We keep getting asked by server builders for a plain card that hooks eight SAS or SATA drives to the host and shows each drive as it is, no RAID cache. So: a SAS PCIe host bus adapter, 100,000 a year. It's a mid-priced product. Cost matters, but a dead card takes eight drives down with it. Builders have both full-height and low-profile chassis, and I want one stock item that suits either, changed over with just a screwdriver.

It goes in a PCIe x8 slot to the CEM standard, low-profile and half-length: 8 GT/s per lane, board at most 167.65 x 68.9 mm and 1.57 thick, parts up to 14.47 mm above it and 2.67 behind. Rear covers are 18.42 wide in 0.86 sheet, 120.0 or 79.2 from tongue tip to tab underside, with no vent opening over 3 mm. Power comes from the slot only, 25 W at most. Drives run at 6 Gb/s over the SFF-8087 cables people already own, four drives to a cable. Reckon on 55 N to push a plug home and a 50 N yank on a latched cable. It runs flat out all day in 55 °C air at 1 m/s, mostly along the card, though in some chassis it slants across. Keep it under 120 g with everything in the box, because servers get shipped with cards fitted. Fitters also lean on whatever sticks up, so a careless 20 N shouldn't break anything.

We're an electronics assembler with a press shop and a small machine shop. The mill carries one cutter at a time, so watch the machining time.

**Design reasoning**

## What the slot, the drives and the fitter ask

Eight host lanes and eight drive lanes need 32 fast pairs, one each way per lane. Four drives to a cable means two SFF-8087 sockets. I choose an eight-port controller in a 25 mm square bare-die package. It gives off 8 W and its die must stay under 110 °C. The whole card takes about 10 W, or 10 / 12 = 0.83 A from the slot's 12 V, so it needs no power cable.

Three cases set the mechanics:
- **Heat:** (110 − 55) / 8 = 6.9 K/W from die to air, in a cooler that ends under 14.47 mm.
- **Cables:** 55 N in and 50 N out, at sockets up to 54 mm above the finger edge.
- **Hands:** 20 N on the tallest part, which will be the cooler standing on bare silicon.

## Choices that set the layout

| Question | Chosen | Rejected, and why |
|---|---|---|
| Two chassis heights | one low-profile board, two brackets on the same screw holes | two cards: two stock items. A snap-off bracket: the tabs sit 36.8 mm apart in height, so one tab can't serve both |
| Socket position | far end, facing along the card | top edge: the plug adds its length to the 68.9 height, which a low-profile chassis can't give |
| Cooler shape | grid of pins | full fins: about 12,400 mm² of side against 9,900, but they block air that crosses them |
| Cooler metal | aluminium | copper: 6.6 cm³ × 6.2 g/cm³ adds 41 g, for about 129 g in all |
| Cooler fixing | two sprung push pins | thermal tape, 0.15 thick at 0.8 W/mK: 1.5 K/W, or 12 K lost. Four pins: two more holes through every copper layer |

The sockets are 22 apart with shells 18.4 wide, so they take 40.4 of the far edge. The power stages sit between the bracket and the controller: four step-down converters with three moulded inductors and one shielded drum. The core inductor is rated 17 A against an estimated 8 A.

The board body ends at 156. A narrow tail runs on to 167.65 and carries a tooling hole. The board has eight layers, so that the fast pairs can run beside unbroken ground planes.

## Cooling a bare die in 14.47 mm

The stack above the board is 1.6 package, 0.8 die, 0.1 thermal pad and 11.5 sink, which makes 14.0. The push pins' heads reach 14.03.

The sink is 43.3 x 43.4 with a 2 mm base and a 15 x 15 grid of pins at 3.0 pitch. Two 7 mm clearings for the springs remove four pins each, which leaves 217. Their sides give 217 × 4.8 × 9.5 = 9,900 mm². At a 45 K rise, 8 W needs 8 / (0.0099 × 45) = 18 W/m²K. My estimate for the die is about 100 °C, still to be tested.

The pad adds 0.0001 / (5 × 0.000121) = 0.17 K/W, or 1.3 K.

## Holding the sink without cracking the die

Each spring is 0.6 wire, 4.0 mean diameter and seven working coils: 70,000 × 0.6⁴ / (8 × 4³ × 7) = 2.5 N/mm. It is squeezed from 12.8 to 8.5, which gives 10.8 N. The pair gives 21.6 N.

The push pin's barb is 3.6 across and must pass a 3.0 hole, so each slit leg bends in about 0.34. Over about 13 mm of leg, with its outer skin 0.49 from the neutral axis, that is 3 × 0.49 × 0.34 / 13² = 0.30 % strain, or about 290 MPa, just inside the 310 or so where half-hard brass yields. Half the length would give four times that, past yield. A hole 0.1 small would pass it too, so the holes' lower limit must be set.

The two pins lie on a diagonal, so the sink can rock about it. Pushing down on a free corner tips it at 21.6 × 7.8 / 22.9 = 7 N. A silicone frame round the die, stuck to the sink, catches it. It hangs 0.4 clear of the package and meets it at about 2.4°. Tipping further then takes 21.6 × 17.5 / 13.2 = 29 N. At 0.5 thick against a 0.8 die, the frame can't take the springs' force off the die even if the pad melts to nothing.

## Sockets that take a yank

The bought receptacle carries the contacts. A brass shell round its mouth carries the latch load into the board through six soldered legs.
- **Latch:** two catches pull on a bar 0.9 x 0.3 in front of each window. With 25 N mid-span over 2.2, 25 × 2.2 / 8 / 0.0405 = 170 MPa.
- **Legs:** if the rear pair alone resists tipping, 50 × 8.85 / 6.6 = 67 N, or 34 N a leg. That is 140 MPa in the leg and about 10 MPa in its solder. Half-hard C260 yields near 350 MPa; that temper must be specified.
- **Push:** 55 N over 36 contact tails of about 0.48 mm² is 3.2 MPa, and tipping pulls the front row with 55 × 3.3 / 10.3 / 8.64 = 2.0 MPa. Solder takes about 30 briefly. The housing's pegs only locate it.

## Two brackets on one pair of holes

Both brackets have ears behind the board at the same 53.9 spacing. An M3 x 4 screw ends 2.43 behind the board; an M3 x 5 would reach 3.43 and break the 2.67 limit. The 0.86 sheet alone gives 1.7 thread pitches, so each hole is drawn into a 1 mm collar, for 3.7.

The slot's key holds the card lengthwise. A yank also tries to lift the bracket end, with 50 × 54 / 88.5 = 31 N at the screws. One ear alone would see 46 MPa, against DC01's yield of 140 or more.

The vents are 1.9 holes: 191 in the tall bracket, 117 in the short one. The short one's 332 mm² is the tighter. Carrying 10 W at a 10 K rise takes 0.92 L/s, or 2.8 m/s through the holes.

## Pieces and how they are made

| Piece | Material | Process, and what it asks |
|---|---|---|
| Board | FR4, eight layers | etched, laminated, routed, bevelled; internal corners rounded |
| Brackets | DC01 steel, nickel | progressive die; one bend radius of 0.5, reliefs at the ears and flange. The tall one is too slender to tumble, so it is brushed |
| Heat sink | 6063-T6, black anodised | extruded, sawn, drilled, cross-cut, spring clearings milled; even pitch, tapered fins, base edges free for the jaws |
| Thermal pad | silicone-based phase-change film | steel-rule die; rounded corners |
| Die frame | self-adhesive silicone, 70 Shore A | steel-rule die; stock thickness |
| Springs | 304 stainless | coiled, closed ends |
| Socket shells | C260 brass, tin | progressive die; legs in the plane of the walls |

Bought in: controller, receptacles, brass push pins, screws, inductors, tantalum capacitors and small electronics.

## Building it

1. Reflow the board with the controller, power parts and receptacles.
2. Drop the shells over the receptacles, whose floors centre them within 0.05 a side, and solder the legs.
3. Push a spring over each pin's barb, snap the pins into the sink, and stick the pad and frame under it.
4. Set the cooler on the die and press both pins together. One alone pulls 15.6 mm outside the die's corner and would tip the sink.
5. Screw on the tall bracket, test, and pack the short one beside the card.

## Check against the brief

| Target | Verdict |
|---|---|
| Board 167.65 x 68.9 x 1.57 | drawn exactly at the limits: met only if the order allows nothing over on length and height |
| 14.47 above, 2.67 behind | above, met: 14.03. Behind, 2.43 as drawn, but a 4.24 screw in a 1.44 board, both within standard, misses at 2.80. Screws must be ordered at 4.0 at most, for 2.56 |
| Both chassis, one stock item, screwdriver only | met: two screws |
| Rear covers; vents 3 at most | met: within about 0.1 of 120.0 and 79.2 long, 18.42 wide; vents 1.9 |
| 8 GT/s host, 6 Gb/s drives | lanes provided; speed to be tested. No RAID cache is fitted; firmware that shows each drive as it is has still to be chosen |
| 25 W from the slot | met: about 10 W |
| 55 °C air at 1 m/s | die about 100 °C by estimate; to be tested, slanting air too |
| Flat out all day, eight drives at stake | not shown: the life of the controller, solder and capacitors at these temperatures must be worked out |
| 50 N yank | latch, legs and ears hold by the working above; the solder and the bracket's vented plate are to be tested |
| 55 N plug push | solder joints hold; whether an unsteadied card rocks in its slot is to be tested, once the slot's and bracket's grip is worked out |
| 20 N careless push | to be tested: the frame holds to 29 N down on a free corner, but the sink rocks from 7 N and loads the die's edge on the way; the controller's maker must say what that edge may take |
| 120 g | about 88 g by estimate; to be weighed |
| 100,000 a year, mid-priced | dies and extrusion suit the volume; not costed |

The main production trade-off is the sink. With one cutter on the mill, its 14 cross-cuts are made one after another. They keep the sink open to slanting air, but make 1.4 million passes a year. The time stays open: it must be worked out, and if the mill can't keep up, several bars must share each pass.

design.py (build123d, millimetres) builds the pieces and their assembly, and ends with product, the parts list, where each made piece names the folder of its shop programs. Its other words: bodies: what moves as one, the first standing still; joins: how the copies of a body hold; flexible: thin and springy; order: each copy with the way it comes from, and how far; show: about six seconds of the product at work; stands: false if it is held, hung or bolted down; mounted: what a wall, door or bench holds; beside: lies by the product; part_of: the larger machine; yearly: how many are made in a year; spec: the ratings, loads, sizes and flows of such a product; tools: tool points with their payload.

FILE: design.py
"""Eight-lane SAS host bus adapter: a low-profile PCIe x8 card with a full-height and a spare low-profile bracket."""
from collections import namedtuple
from math import atan2, cos, degrees, radians, sin, tan

from build123d import *


# Board, to PCIe CEM: x from the bracket end, y from the fingers' edge
CARD_L, CARD_H, CARD_T = 167.65, 68.9, 1.57
BODY_L, TAIL_TOP = 156, 21.2
FOOT_Y, FOOT_L, LOWER_EDGE = 4.5, 15, 12.75
GUARD_X = (33.35, 41.35)
FINGER_X = (45, 96.3)
KEY_X, KEY_W, KEY_DEPTH = 57.15, 1.9, 8.4
BEVEL, BEVEL_DEPTH, LEAD_IN = 20, 1.3, 0.5
HOLE = 3.2
SCREWS = [(7.8, 9.35), (7.8, 63.25)]
TOOLING_HOLES = [(15.8, 63.25), (162.3, 16)]
SPARE_HOLES = [(21, 63.4), (23.54, 63.4), (126.1, 16.1), (128.64, 18.64), (131.18, 16.1)]

# Controller and its cooling
CHIP_AT = (82.2, 37.2)
CHIP, CHIP_H = 25, 1.6
DIE, DIE_H = 11, 0.8
PAD, PAD_T, PAD_R = 11.5, 0.1, 0.5
FRAME, FRAME_WINDOW, FRAME_T = CHIP, 12, 0.5  # stock sheet, thinner than the die, so the die keeps the springs' force when the pad has melted thin
SINK_H, BASE_T = 11.5, 2  # 14.0 over the board, of the 14.47 that PCIe CEM allows
FINS, FIN_PITCH, FIN_ROOT, FIN_TIP, CROSS_CUT = 15, 3, 1.3, 0.7, 1.6
SINK_W = (FINS - 1) * FIN_PITCH + FIN_ROOT
SINK_L = FINS * FIN_PITCH - CROSS_CUT
PIN_OFFSET, CLEARING = 5.5 * FIN_PITCH, 7
PIN_HOLES = [(-PIN_OFFSET, PIN_OFFSET), (PIN_OFFSET, -PIN_OFFSET)]
PUSH_PINS = [(CHIP_AT[0] + x, CHIP_AT[1] + y) for x, y in PIN_HOLES]
PIN_HEAD, PIN_HEAD_H = 4.8, 1
PIN_SHANK, PIN_GRIP, PIN_HOLE = 2.85, 14.6, 3
BARB, BARB_W, BARB_L, BARB_TIP = 3.6, 1.5, 2.2, 2
SLIT, SLIT_L = 1.2, 15.4  # brass legs need this length to close over the barb and spring back
SPRING_OD, SPRING_WIRE, SPRING_COILS, SPRING_FREE = 4.6, 0.6, 7, 12.8  # 11 N each, captive behind the barb
SINK_RISE = CARD_T + CHIP_H + DIE_H + PAD_T
SPRING_FITTED = PIN_GRIP - SINK_RISE - BASE_T

# The large parts of the power stages
TANTALUMS, TANTALUM = [(9, 52.3), (20.5, 52.3), (40, 38.7)], (4.3, 7.3, 2.9)
RAIL_COILS, CORE_COIL, COIL = [(7.7, 38.2), (23.3, 38.2)], (32.4, 30.2), (6.6, 6.9, 3)
DRUM_AT, DRUM, DRUM_H, DRUM_CORE, DRUM_GAP = (48.7, 41.8), 10, 3.8, 7, 0.4

# Drive sockets, to SFF-8087: x from the rear edge of the shell's roof
SOCKETS = [(141.5, 54), (141.5, 32)]
SHELL_L, SHELL_W, SHELL_H, SHELL_T, SHELL_R = 9.8, 18.4, 9, 0.3, 0.3
LEG_X, LEG_W, LEG_L, LEG_HOLE = (2.1, 5.4, 8.7), 0.8, 2.3, 1.1
LEGS = [(x, side * (SHELL_W - SHELL_T) / 2) for x in LEG_X for side in (-1, 1)]
WINDOWS, WINDOW, WINDOW_R = [(8.5, -2.75), (8.5, 2.75)], (0.8, 2.2), 0.35
RIB_X, RIB_L, RIB_W, RIB_H = 7, 12, 0.5, 0.2
HOOD_W, HOOD_SLIT = 10, (1.4, 0.4)
HOOD_STEPS = [(-12, 3), (-48, 0.6), (60, 1.3)]  # bend, then straight length; the foot stays clear of the housing
HOUSING_X, HOUSING_W, HOUSING_H, HOUSING_SLOPE = (-11.2, -0.8), 17.5, 6.5, 1.6
APRON_L, APRON_Z, APRON_PLAY = 10, (0.5, 1.1), 0.1  # the housing's floor reaches under the latch windows and centres the shell's walls
PADDLE_W, PADDLE_T, PADDLE_Z, PADDLE_DEPTH, PADDLE_LEAD = 15.8, 1.2, 3.3, 6.5, 0.5
PEGS, PEG, PEG_HOLE = [(-5, -7.5), (-5, 7.5)], 1.4, 1.55
CONTACTS, CONTACT_PITCH, CONTACT_T = 18, 0.8, 0.3
UPPER_Y = [(k - (CONTACTS - 1) / 2 + 0.25) * CONTACT_PITCH for k in range(CONTACTS)]
LOWER_Y = [y - CONTACT_PITCH / 2 for y in UPPER_Y]
UPPER_TAIL, LOWER_TAIL, TAIL_L = -11.5, -0.9, 1.6

# Brackets, to PCIe CEM: x across the plate toward the ears, y as on the board, z from the outer face inward
SHEET, BEND_R = 0.86, 0.5
PLATE_W, STAND_OFF = 18.42, 1.9
EDGE = PLATE_W / 2
INSET = 0.4
ROOT = EDGE - INSET - SHEET - BEND_R
RELIEF_W, RELIEF_R = 1.6, 0.45
TONGUE_W, TONGUE_TIP, TONGUE_ANGLE = 10.2, 5, 5
EAR_W, EAR_L = 6.2, 12.8
THREAD, COLLAR_H = 3, 1  # all the collar that the hole's metal gives: 3.7 pitches with the sheet
FLANGE_L, LIP_L, LIP_Y = 2.2, 4.5, (21.5, 58.8)
TAB_L, TAB_SLOT, TAB_NOTCH, TAB_STEP = 11.43, 4.42, 3.6, 2.54
VENT = 1.9
VENT_PITCH, VENT_ROW_0 = (1.6, 1.93), 6
Bracket = namedtuple("Bracket", "tip shoulder top flange tab screw notch vent_y vents")
# vents: for each row, its runs from a first to a last column
TALL = Bracket(tip=-15.16, shoulder=-7.9, top=104.86, flange=(11.2, 79), tab=(TAB_STEP - EDGE, EDGE + 3.17), screw=5.08, notch=2.5, vent_y=-4.2,
               vents=[[(1, 1), (13, 31), (43, 53)], [(2, 38), (44, 54)], [(1, 37), (43, 53)], [(0, 38), (44, 54)],
                      [(1, 37), (43, 53)], [(0, 38), (44, 54)], [(1, 37), (43, 53)], [(2, 6), (10, 38), (46, 52)]])
SHORT = Bracket(tip=-11.12, shoulder=-3.4, top=68.08, flange=(14.7, 62.5), tab=(-EDGE - 3.9, EDGE - 3.9), screw=6.35, notch=1.5, vent_y=-1.8,
                vents=[[(11, 29)], [(2, 2), (10, 30), (34, 34)], [(1, 3), (9, 35)], [(0, 2), (8, 34)],
                       [(1, 3), (9, 35)], [(0, 2), (8, 34)], [(1, 3), (9, 35)], [(2, 2), (10, 32)], [(3, 3)]])

ON_FLOOR, HANGING = (Align.CENTER, Align.CENTER, Align.MIN), (Align.CENTER, Align.CENTER, Align.MAX)
# A flap leaves its plate at root, toward heading (0 is +y); its corners run from the bend's end, right side first
Flap = namedtuple("Flap", "root heading angle corners")


def outline(corners):
    """A face through corners (x, y) or (x, y, radius)."""
    with BuildSketch() as sketch:
        Polygon(*[corner[:2] for corner in corners], align=None)
        for x, y, radius in [corner for corner in corners if len(corner) == 3]:
            fillet(sketch.vertices().sort_by_distance((x, y, 0))[0], radius)
    return sketch.sketch


def mirrored(corners):
    """The other half of an outline that is symmetric about its y axis."""
    return [(-x, *rest) for x, *rest in reversed(corners)]


def add_flap(flap, sheet, radius, on=Location()):
    """Adds a bend and the flat beyond it to the part being built, and gives that flat's frame."""
    root = on * Pos(flap.root) * Rot(Z=flap.heading)
    pivot = sheet + radius if flap.angle > 0 else -radius
    frame = root * Pos(Z=pivot) * Rot(X=flap.angle) * Pos(Z=-pivot)
    right, left = flap.corners[0][0], flap.corners[-1][0]
    section = root * Plane.XZ.location * outline([(left, 0), (right, 0), (right, sheet), (left, sheet)])
    hinge = Axis((0, 0, pivot), (flap.angle, 0, 0)).located(root)
    revolve(section.face(), hinge, abs(flap.angle))
    extrude(frame * outline(flap.corners), sheet)
    return frame


def board_corners():
    (guard_0, guard_1), (finger_0, finger_1) = GUARD_X, FINGER_X
    key_0, key_1 = KEY_X - KEY_W / 2, KEY_X + KEY_W / 2
    return [(0, FOOT_Y, 1.5), (FOOT_L, FOOT_Y), (FOOT_L, LOWER_EDGE, 1.5), (guard_0, LOWER_EDGE, 1.5), (guard_0, FOOT_Y), (guard_1, FOOT_Y),
            (guard_1, LOWER_EDGE, 1.8), (finger_0, LOWER_EDGE, 1.8), (finger_0, LEAD_IN), (finger_0 + LEAD_IN, 0),
            (key_0 - LEAD_IN, 0), (key_0, LEAD_IN), (key_0, KEY_DEPTH, 0.9), (key_1, KEY_DEPTH, 0.9), (key_1, LEAD_IN), (key_1 + LEAD_IN, 0),
            (finger_1 - LEAD_IN, 0), (finger_1, LEAD_IN), (finger_1, LOWER_EDGE, 1.5), (CARD_L, LOWER_EDGE, 1.5), (CARD_L, TAIL_TOP),
            (BODY_L, TAIL_TOP, 1.5), (BODY_L, CARD_H, 1.5), (0, CARD_H, 1.5)]


def make_board():
    with BuildPart() as board:
        with BuildSketch():
            add(outline(board_corners()))
            with Locations(SCREWS + TOOLING_HOLES):
                Circle(HOLE / 2, mode=Mode.SUBTRACT)
            with Locations(PUSH_PINS):
                Circle(PIN_HOLE / 2, mode=Mode.SUBTRACT)
            with Locations(SOCKETS):
                with Locations(LEGS):
                    Circle(LEG_HOLE / 2, mode=Mode.SUBTRACT)
                with Locations(PEGS):
                    Circle(PEG_HOLE / 2, mode=Mode.SUBTRACT)
        extrude(amount=CARD_T)
        drop = BEVEL_DEPTH * tan(radians(BEVEL))
        with BuildSketch(Plane.YZ):
            Polygon((0, 0), (BEVEL_DEPTH, 0), (0, drop), align=None)
            Polygon((0, CARD_T), (0, CARD_T - drop), (BEVEL_DEPTH, CARD_T), align=None)
        extrude(amount=CARD_L, mode=Mode.SUBTRACT)
    return board.part


def relieved(low, high):
    """Corners of the plate's edge round a bend from y = low to high, with a relief at each end."""
    deep = ROOT - BEND_R
    return [(EDGE, low - RELIEF_W, 1), (deep, low - RELIEF_W, RELIEF_R), (deep, low, RELIEF_R), (ROOT, low),
            (ROOT, high), (deep, high, RELIEF_R), (deep, high + RELIEF_W, RELIEF_R), (EDGE, high + RELIEF_W, 1)]


def plate_corners(size):
    left, right = size.tab
    top, half = size.top - BEND_R, TONGUE_W / 2
    foot = [(half, size.tip + TONGUE_TIP), (half, size.shoulder, 1), (EDGE, size.shoulder + EDGE - half, 1)]
    ears = [corner for _, y in SCREWS for corner in relieved(y - EAR_W / 2, y + EAR_W / 2)]
    if size is TALL:
        step = top - 4
        head = [(EDGE, step - right + EDGE, 1), (right, step, 1), (right, top), (left, top), (left, step, 1), (-EDGE, step - TAB_STEP, 1)]
    else:
        ears = ears[:-3]
        head = [(right, top - BEND_R), (right, top), (-EDGE, top)]
    return foot + ears + head + mirrored(foot + relieved(*size.flange))


def bracket_flaps(size):
    """Lower ear, upper ear, stiffening flange, top tab and the tongue's tip."""
    ear, flange, lip, tab = (length - SHEET - BEND_R for length in (EAR_L, FLANGE_L, LIP_L, TAB_L))
    ear_side = [(EAR_W / 2, 0), (EAR_W / 2, ear, 1.5)]
    tongue_side = [(TONGUE_W / 2, 0), (TONGUE_W / 2, TONGUE_TIP, 1.5)]
    (low, high), (lip_0, lip_1) = size.flange, LIP_Y
    flange_corners = [(high, 0), (high, flange, RELIEF_R), (lip_1, flange, RELIEF_R), (lip_1, lip, 1.2),
                      (lip_0, lip, 1.2), (lip_0, flange, RELIEF_R), (low, flange, RELIEF_R), (low, 0)]
    left, right = size.tab
    near, far = (size.screw - BEND_R + side * TAB_SLOT / 2 for side in (-1, 1))
    slot_end, notch_0, notch_1 = EDGE - TAB_SLOT / 2, size.notch - TAB_NOTCH / 2, size.notch + TAB_NOTCH / 2
    slot = lambda x: [(x, near, RELIEF_R), (slot_end, near, 2.2), (slot_end, far, 2.2), (x, far, RELIEF_R)]
    end = [(right, tab, 1), (notch_1, tab, RELIEF_R), (notch_1, tab - 3, 1.7), (notch_0, tab - 3, 1.7), (notch_0, tab, RELIEF_R), (left, tab, 1)]
    if size is TALL:
        tab_corners = [(right, 0), *slot(right), *end, (left, 0)]
    else:
        tab_corners = [(right, 0), *end, *mirrored(slot(-left)), (left, 1, RELIEF_R), (-EDGE, 1, RELIEF_R), (-EDGE, 0)]
    return [*[Flap((ROOT, y), -90, 90, ear_side + mirrored(ear_side)) for _, y in SCREWS],
            Flap((-ROOT, 0), 90, 90, flange_corners),
            Flap((0, size.top - BEND_R), 0, -90, tab_corners),
            Flap((0, size.tip + TONGUE_TIP), 180, -TONGUE_ANGLE, tongue_side + mirrored(tongue_side))]


def vent_places(size):
    return [(VENT_ROW_0 - row * VENT_PITCH[0], size.vent_y + column * VENT_PITCH[1])
            for row, runs in enumerate(size.vents) for first, last in runs for column in range(first, last + 1, 2)]


COLLAR_AT = STAND_OFF + SCREWS[0][0] - SHEET - BEND_R


def bracket(size):
    with BuildPart() as part:
        with BuildSketch():
            add(outline(plate_corners(size)))
            with Locations(vent_places(size)):
                Circle(VENT / 2, mode=Mode.SUBTRACT)
        extrude(amount=SHEET)
        ears = [add_flap(flap, SHEET, BEND_R) for flap in bracket_flaps(size)][:2]
        with Locations([ear * Pos(0, COLLAR_AT, SHEET) for ear in ears]):
            Cylinder((THREAD + SHEET) / 2, SHEET + COLLAR_H, align=HANGING)
            Hole(THREAD / 2, SHEET + COLLAR_H)
    return part.part


def make_tall_bracket():
    return bracket(TALL)


def make_short_bracket():
    return bracket(SHORT)


def roof_corners():
    side, hood, (slit_l, slit_w) = SHELL_W / 2 - SHELL_T - SHELL_R, HOOD_W / 2, HOOD_SLIT
    half = [(0, -hood), (slit_l, -hood, 0.15), (slit_l, -hood - slit_w, 0.15), (0, -hood - slit_w), (0, -side), (SHELL_L, -side)]
    return half + [(x, -y, *radius) for x, y, *radius in reversed(half)]


def shell_walls():
    wall = SHELL_H - SHELL_T - SHELL_R
    edge = [(0, 0), (0, wall, 0.2)]
    for x in LEG_X:
        edge += [(x - LEG_W / 2, wall), (x - LEG_W / 2, wall + LEG_L, 0.3), (x + LEG_W / 2, wall + LEG_L, 0.3), (x + LEG_W / 2, wall)]
    edge += [(SHELL_L, wall, 0.2), (SHELL_L, 0)]
    side = SHELL_W / 2 - SHELL_T - SHELL_R
    return [Flap((0, side), 0, -90, edge[::-1]), Flap((0, -side), 180, -90, mirrored(edge)[::-1])]


def make_shell():
    with BuildPart() as shell:
        with BuildSketch():
            add(outline(roof_corners()))
            with Locations(WINDOWS):
                RectangleRounded(*WINDOW, WINDOW_R, mode=Mode.SUBTRACT)
        extrude(amount=SHELL_T)
        for z, mode in ((SHELL_T, Mode.ADD), (0, Mode.SUBTRACT)):
            with BuildSketch(Plane.XY.offset(z)):
                with Locations((RIB_X, 0)):
                    RectangleRounded(RIB_W + 2 * RIB_H, RIB_L + 2 * RIB_H, 2 * RIB_H)
            extrude(amount=RIB_H, taper=45, mode=mode)
        for wall in shell_walls():
            add_flap(wall, SHELL_T, SHELL_R)
        frame = Rot(Z=90)
        for angle, length in HOOD_STEPS:
            side = [(HOOD_W / 2, 0), (HOOD_W / 2, length)]
            frame = add_flap(Flap((0, 0), 0, angle, side + mirrored(side)), SHELL_T, SHELL_R, frame) * Pos(Y=length)
    return shell.part


def make_receptacle():
    rear, front = HOUSING_X
    with BuildPart() as housing:
        with BuildSketch(Plane.XZ):
            Polygon((rear, 0), (front, 0), (front, HOUSING_H), (rear + HOUSING_SLOPE, HOUSING_H), (rear, HOUSING_H - HOUSING_SLOPE), align=None)
        extrude(amount=HOUSING_W / 2, both=True)
        with Locations((front, 0, PADDLE_Z)):
            Box(2 * PADDLE_DEPTH, PADDLE_W, PADDLE_T, mode=Mode.SUBTRACT)
        chamfer(housing.faces().sort_by(Axis.X)[-1].inner_wires()[0].edges(), PADDLE_LEAD)
        with BuildSketch(Plane.XZ):
            Polygon((rear, 0), (rear + 1.2, 0), (rear + 1.2, 4.6), (front - PADDLE_DEPTH, 4.6), (front - PADDLE_DEPTH, PADDLE_Z),
                    (front - 1.4, PADDLE_Z), (front - 1.4, HOUSING_H), (rear, HOUSING_H), align=None)
        groove = extrude(amount=CONTACT_T / 2, both=True, mode=Mode.PRIVATE)
        with Locations([(0, y) for y in UPPER_Y]):
            add(groove, mode=Mode.SUBTRACT)
        with Locations([(front, y) for y in LOWER_Y]):
            Box(2 * PADDLE_DEPTH, CONTACT_T, 2 * PADDLE_Z, mode=Mode.SUBTRACT)
        with Locations([(rear + 1.2, side * (HOUSING_W / 2 - 0.9), HOUSING_H) for side in (-1, 1)]):
            Box(1, 0.8, 3, mode=Mode.SUBTRACT)
        with Locations(PEGS):
            Cylinder(PEG / 2, 1.2, align=HANGING)
        (low, high), half = APRON_Z, (SHELL_W - APRON_PLAY) / 2 - SHELL_T
        with BuildSketch(Plane.YZ.offset(front)) as apron:
            Polygon((-half, low), (half, low), (half, high), (-half, high), align=None)
            chamfer(apron.vertices().group_by(Axis.Y)[-1], 0.3)
        extrude(amount=APRON_L)
    return housing.part


def contact(*points):
    with BuildPart() as part:
        with BuildSketch(Plane.XZ):
            Polygon(*points, align=None)
        extrude(amount=CONTACT_T / 2, both=True)
    return part.part


def make_upper_contact():
    # Solder tail, riser, and a spring arm that dips into the paddle card's way
    tail, back = UPPER_TAIL - TAIL_L / 2, HOUSING_X[0] + 1.2
    return contact((tail, 0), (back, 0), (back, 4.6), (-7.5, 4.6), (-7.5, 5.5), (-4, 5), (-3.2, PADDLE_Z + 0.35), (-2.4, 5.9),
                   (-9.7, 6.3), (-11, 5), (-11, 0.4), (tail, 0.4))


def make_lower_contact():
    # Solder tail under the mouth, and a spring arm that rises into the paddle card's way
    tail, back = LOWER_TAIL + TAIL_L / 2, HOUSING_X[1] - PADDLE_DEPTH
    return contact((back, 0), (tail, 0), (tail, 0.4), (-6.4, 0.6), (-6.4, 1.4), (-2.4, 1.7), (-3.2, PADDLE_Z - 0.35), (-4, 2.2), (back, 2))


def make_controller():
    with BuildPart() as chip:
        Box(CHIP, CHIP, CHIP_H, align=ON_FLOOR)
        Box(DIE, DIE, CHIP_H + DIE_H, align=ON_FLOOR)
    return chip.part


def moulded_part(size, terminal_w):
    """A moulded body with a terminal folded round each end."""
    width, length, height = size
    with BuildPart() as part:
        with BuildSketch():
            RectangleRounded(width, length, 0.3)
        extrude(amount=height)
        chamfer(part.edges().group_by(Axis.Z)[-1], 0.15)
        Box(terminal_w, length + 0.4, height / 2, align=ON_FLOOR)
    return part.part


def make_tantalum():
    return moulded_part(TANTALUM, 2.4)


def make_coil():
    return moulded_part(COIL, 3)


def make_drum_coil():
    with BuildPart() as coil:
        Box(DRUM, DRUM, DRUM_H, align=ON_FLOOR)
        chamfer(coil.edges().filter_by(Axis.Z), 1.4)
        with BuildSketch(Plane.XY.offset(DRUM_H)):
            Circle(DRUM_CORE / 2 + DRUM_GAP)
            with GridLocations(0, DRUM, 1, 2):
                Rectangle(3, 2.6)
            Circle(DRUM_CORE / 2, mode=Mode.SUBTRACT)
        extrude(amount=-0.6, mode=Mode.SUBTRACT)
    return coil.part


def make_thermal_pad():
    with BuildPart() as pad:
        with BuildSketch():
            RectangleRounded(PAD, PAD, PAD_R)
        extrude(amount=PAD_T)
    return pad.part


def make_die_frame():
    """Stuck to the sink round the die: it stops the sink when a hand tips or pushes it."""
    with BuildPart() as frame:
        with BuildSketch():
            RectangleRounded(FRAME, FRAME, PAD_R)
            RectangleRounded(FRAME_WINDOW, FRAME_WINDOW, PAD_R, mode=Mode.SUBTRACT)
        extrude(amount=FRAME_T)
    return frame.part


def sink_section():
    """Corners (x, z) of the extruded profile."""
    fin = [(FIN_ROOT / 2, BASE_T), (FIN_TIP / 2, SINK_H), (-FIN_TIP / 2, SINK_H), (-FIN_ROOT / 2, BASE_T)]
    return [(-SINK_W / 2, 0), (SINK_W / 2, 0)] + [(((FINS - 1) / 2 - k) * FIN_PITCH + x, z) for k in range(FINS) for x, z in fin]


def make_heat_sink():
    with BuildPart() as sink:
        with BuildSketch(Plane.XZ):
            Polygon(*sink_section(), align=None)
        extrude(amount=SINK_L / 2, both=True)
        with BuildSketch(Plane.XY.offset(BASE_T)):
            with GridLocations(0, FIN_PITCH, 1, FINS - 1):
                Rectangle(SINK_W, CROSS_CUT)
            with Locations(PIN_HOLES):
                Circle(CLEARING / 2)
        extrude(amount=SINK_H, mode=Mode.SUBTRACT)
        with Locations(PIN_HOLES):
            Hole(PIN_HOLE / 2)
    return sink.part


def make_push_pin():
    with BuildPart() as pin:
        with BuildSketch(Plane.XZ):
            Polygon((0, -BARB_L), (BARB_TIP / 2, -BARB_L), (BARB / 2, -0.3), (BARB / 2, 0), (PIN_SHANK / 2, 0), (PIN_SHANK / 2, PIN_GRIP),
                    (PIN_HEAD / 2, PIN_GRIP), (PIN_HEAD / 2, PIN_GRIP + PIN_HEAD_H), (0, PIN_GRIP + PIN_HEAD_H), align=None)
        revolve(axis=Axis.Z)
        chamfer(pin.edges().group_by(Axis.Z)[-1].filter_by(GeomType.CIRCLE), 0.2)
        with BuildSketch(Plane.XZ):
            with Locations((0, -BARB_L)):
                SlotOverall(2 * SLIT_L, SLIT, rotation=90)
        extrude(amount=BARB, both=True, mode=Mode.SUBTRACT)
        with Locations((0, 0, -BARB_L)):
            with GridLocations(0, BARB_W + BARB, 1, 2):
                Box(BARB, BARB, 2 * BARB_L, mode=Mode.SUBTRACT)
    return pin.part

def make_spring():
    with BuildPart() as spring:
        with BuildSketch():
            Circle(SPRING_OD / 2)
            Circle(SPRING_OD / 2 - SPRING_WIRE, mode=Mode.SUBTRACT)
        extrude(amount=SPRING_FITTED)
    return spring.part


def make_screw():
    """ISO 7045 M3 x 4, tightened to 0.4 N m; its tip stays within the 2.67 that PCIe CEM allows behind the board."""
    with BuildPart() as screw:
        Cylinder(2.8, 2.4, align=ON_FLOOR)
        fillet(screw.edges().sort_by(Axis.Z)[-1], 1.35)
        Cylinder(THREAD / 2, 4, align=HANGING)
        chamfer(screw.edges().sort_by(Axis.Z)[0], 0.35)
        with BuildSketch(Plane.XY.offset(2.4)):
            Rectangle(3.2, 0.8)
            Rectangle(0.8, 3.2)
        extrude(amount=-1.6, taper=8, mode=Mode.SUBTRACT)
    return screw.part


PLATE_Z = TALL.tab[1]
BOARD_Z = PLATE_Z - EDGE + INSET + SHEET
TOP_Z = BOARD_Z + CARD_T
SINK_Z = BOARD_Z + SINK_RISE
LEAN = atan2(EAR_L - LIP_L, 2 * (EDGE - INSET) - SHEET)
SPARE_AT = (49.9, 104.5, LIP_L * cos(LEAN) + (EDGE - INSET) * sin(LEAN))

if __name__ == "__main__":
    shell, receptacle, upper, lower = make_shell(), make_receptacle(), make_upper_contact(), make_lower_contact()
    push_pin, spring, screw, tantalum, coil = make_push_pin(), make_spring(), make_screw(), make_tantalum(), make_coil()
    assembly = Compound(children=[
        Pos(0, 0, BOARD_Z) * make_board(),  # Board-1
        Pos(-STAND_OFF, 0, PLATE_Z) * Rot(Y=90) * make_tall_bracket(),  # Tall bracket-1
        Pos(SPARE_AT) * Rot(X=degrees(LEAN)) * Rot(Z=90) * Rot(X=180) * make_short_bracket(),  # Short bracket-1
        *[Pos(x, y, TOP_Z) * screw for x, y in SCREWS],  # Screw
        Pos(*CHIP_AT, TOP_Z) * make_controller(),  # Controller-1
        *[Pos(x, y, TOP_Z) * tantalum for x, y in TANTALUMS],  # Tantalum capacitor
        *[Pos(x, y, TOP_Z) * coil for x, y in RAIL_COILS],  # Rail inductor
        Pos(*CORE_COIL, TOP_Z) * coil,  # Core inductor-1
        Pos(*DRUM_AT, TOP_Z) * make_drum_coil(),  # Drum inductor-1
        Pos(*CHIP_AT, SINK_Z - PAD_T) * make_thermal_pad(),  # Thermal pad-1
        Pos(*CHIP_AT, SINK_Z - FRAME_T) * make_die_frame(),  # Die frame-1
        Pos(*CHIP_AT, SINK_Z) * make_heat_sink(),  # Heat sink-1
        *[Pos(x, y, SINK_Z + BASE_T) * spring for x, y in PUSH_PINS],  # Spring
        *[Pos(x, y, BOARD_Z) * push_pin for x, y in PUSH_PINS],  # Push pin
        *[Pos(x, y, TOP_Z) * receptacle for x, y in SOCKETS],  # Receptacle
        *[Pos(x, y + row, TOP_Z) * upper for x, y in SOCKETS for row in UPPER_Y],  # Upper contact
        *[Pos(x, y + row, TOP_Z) * lower for x, y in SOCKETS for row in LOWER_Y],  # Lower contact
        *[Pos(x, y, TOP_Z + SHELL_H - SHELL_T) * shell for x, y in SOCKETS],  # Socket shell
    ])

RECEPTACLE = "SFF-8087 right-angle receptacle, 36 contacts"
REFLOWED = ["Controller-1", "Core inductor-1", "Drum inductor-1", "Rail inductor-1", "Rail inductor-2", *[f"Tantalum capacitor-{k}" for k in (1, 2, 3)]]
UNDER_SINK = ["Thermal pad-1", "Die frame-1"]
ABOVE, BELOW = ({"from": [0, 0, way], "travel": 20} for way in (1, -1))
product = {
    "name": "SAS host bus adapter, PCIe x8",
    "yearly": 100000,
    "pieces": {
        "Board": {"folder": "board", "material": "FR4", "finish": "green"},
        "Tall bracket": {"folder": "tall_bracket", "material": "steel DC01", "finish": "nickel"},
        "Short bracket": {"folder": "short_bracket", "material": "steel DC01", "finish": "nickel"},
        "Heat sink": {"folder": "heat_sink", "material": "aluminium 6063-T6", "finish": "black anodised"},
        "Thermal pad": {"folder": "thermal_pad", "material": "silicone", "finish": "#8c9096 rubber"},  # phase-change film, 5 W/mK
        "Die frame": {"folder": "die_frame", "material": "silicone", "finish": "#d8b8b8 rubber"},  # 70 Shore A, self-adhesive
        "Spring": {"folder": "spring", "material": "stainless steel 304"},
        "Socket shell": {"folder": "socket_shell", "material": "brass C260", "finish": "tin"},
        "Screw": {"bought": "ISO7045 M3x4", "finish": "nickel"},
        "Push pin": {"bought": "heat sink push pin, brass, for holes of 3", "material": "brass C360", "finish": "brass", "flexible": True},
        "Controller": {"bought": "SAS controller chip, 8 ports, FCBGA 25 x 25, 8 W", "finish": "black plastic", "grams": 3},
        "Tantalum capacitor": {"bought": "tantalum capacitor 150 uF 6.3 V, case 7343", "finish": "#f0b818 plastic", "grams": 0.4},
        "Rail inductor": {"bought": "moulded inductor 1.5 uH 9 A, 7 x 6.6 x 3", "finish": "#85857a plastic", "grams": 0.8},
        "Core inductor": {"bought": "moulded inductor 0.47 uH 17 A, 7 x 6.6 x 3", "finish": "#24282c plastic", "grams": 0.8},
        "Drum inductor": {"bought": "shielded drum inductor 2.2 uH 5 A, 10 x 10 x 3.8", "finish": "#606464 plastic", "grams": 1.4},
        "Receptacle": {"bought": RECEPTACLE, "finish": "#30343c plastic", "grams": 1.5},
        # The contacts are tinned at their tails only, and gilded where the plug wipes them
        "Upper contact": {"bought": RECEPTACLE, "material": "phosphor bronze", "finish": "tin"},
        "Lower contact": {"bought": RECEPTACLE, "material": "phosphor bronze", "finish": "tin"},
    },
    "bodies": {"card": []},
    # A receptacle is soldered by its contacts' tails, and its pegs only locate it
    "joins": [*[[copy, "Board-1", "solder"] for copy in REFLOWED], *[[copy, "Heat sink-1", "glue"] for copy in UNDER_SINK],
              *[[f"{name}-{k}", "Board-1", how] for k in (1, 2) for name, how in (("Receptacle", "solder"), ("Socket shell", "solder"), ("Push pin", "snap"))]],
    "order": [
        {"put": ["Board-1"]},
        {"put": REFLOWED, **ABOVE},  # reflowed in one pass with the board's small parts and the receptacles
        *[{"put": [f"Receptacle-{k + 1}", *[f"{row} contact-{k * CONTACTS + n + 1}" for row in ("Upper", "Lower") for n in range(CONTACTS)]], **ABOVE} for k in (0, 1)],
        {"put": ["Socket shell-1", "Socket shell-2"], **ABOVE},
        *[{"group": f"sprung pin {k}", "steps": [{"put": [f"Push pin-{k}"]}, {"put": [f"Spring-{k}"], **BELOW}]} for k in (1, 2)],
        {"group": "cooler", "steps": [{"put": ["Heat sink-1"]}, *[{"put": [f"@sprung pin {k}"], **ABOVE} for k in (1, 2)],
                                      *[{"put": [copy], **BELOW} for copy in UNDER_SINK]]},
        {"put": ["@cooler"], **ABOVE},  # the pins' tips find the holes, and both are pressed home together
        {"put": ["Tall bracket-1"], "from": [-1, 0, 0], "travel": 20},
        {"put": ["Screw-1", "Screw-2"], **ABOVE},
        {"put": ["Short bracket-1"], **ABOVE},
    ],
    "show": [{"light": lit, "seconds": 1} for lit in (True, False) * 3],
    "stands": False,
    "mounted": ["Tall bracket-1"],  # the host's slot also carries the card, by its fingers
    "beside": ["Short bracket-1"],
    "part_of": "server",
    "spec": {
        "mates": [["Board-1", "PCIe card"], ["Tall bracket-1", "PCIe bracket"], ["Short bracket-1", "PCIe bracket"],
                  ["Socket shell-1", "SFF-8087"], ["Socket shell-2", "SFF-8087"]],
        "swap": {"pull": [0, 1, 0], "grip": "Tall bracket-1", "tools": True},
        "air": {"in": [1, 0, 0], "watts": 10, "rise": 10, "inlet": 55, "m_s": 1},
        "loads": [{"on": "Receptacle-1", "newtons": 55, "way": [-1, 0, 0]},  # a plug is pushed home
                  {"on": "Socket shell-1", "newtons": 50, "way": [1, 0, 0],  # a latched cable is pulled
                   "at": [SOCKETS[0][0] + WINDOWS[0][0], SOCKETS[0][1], TOP_Z + SHELL_H]}],
        "volts": 12, "watts": 10,
    },
}
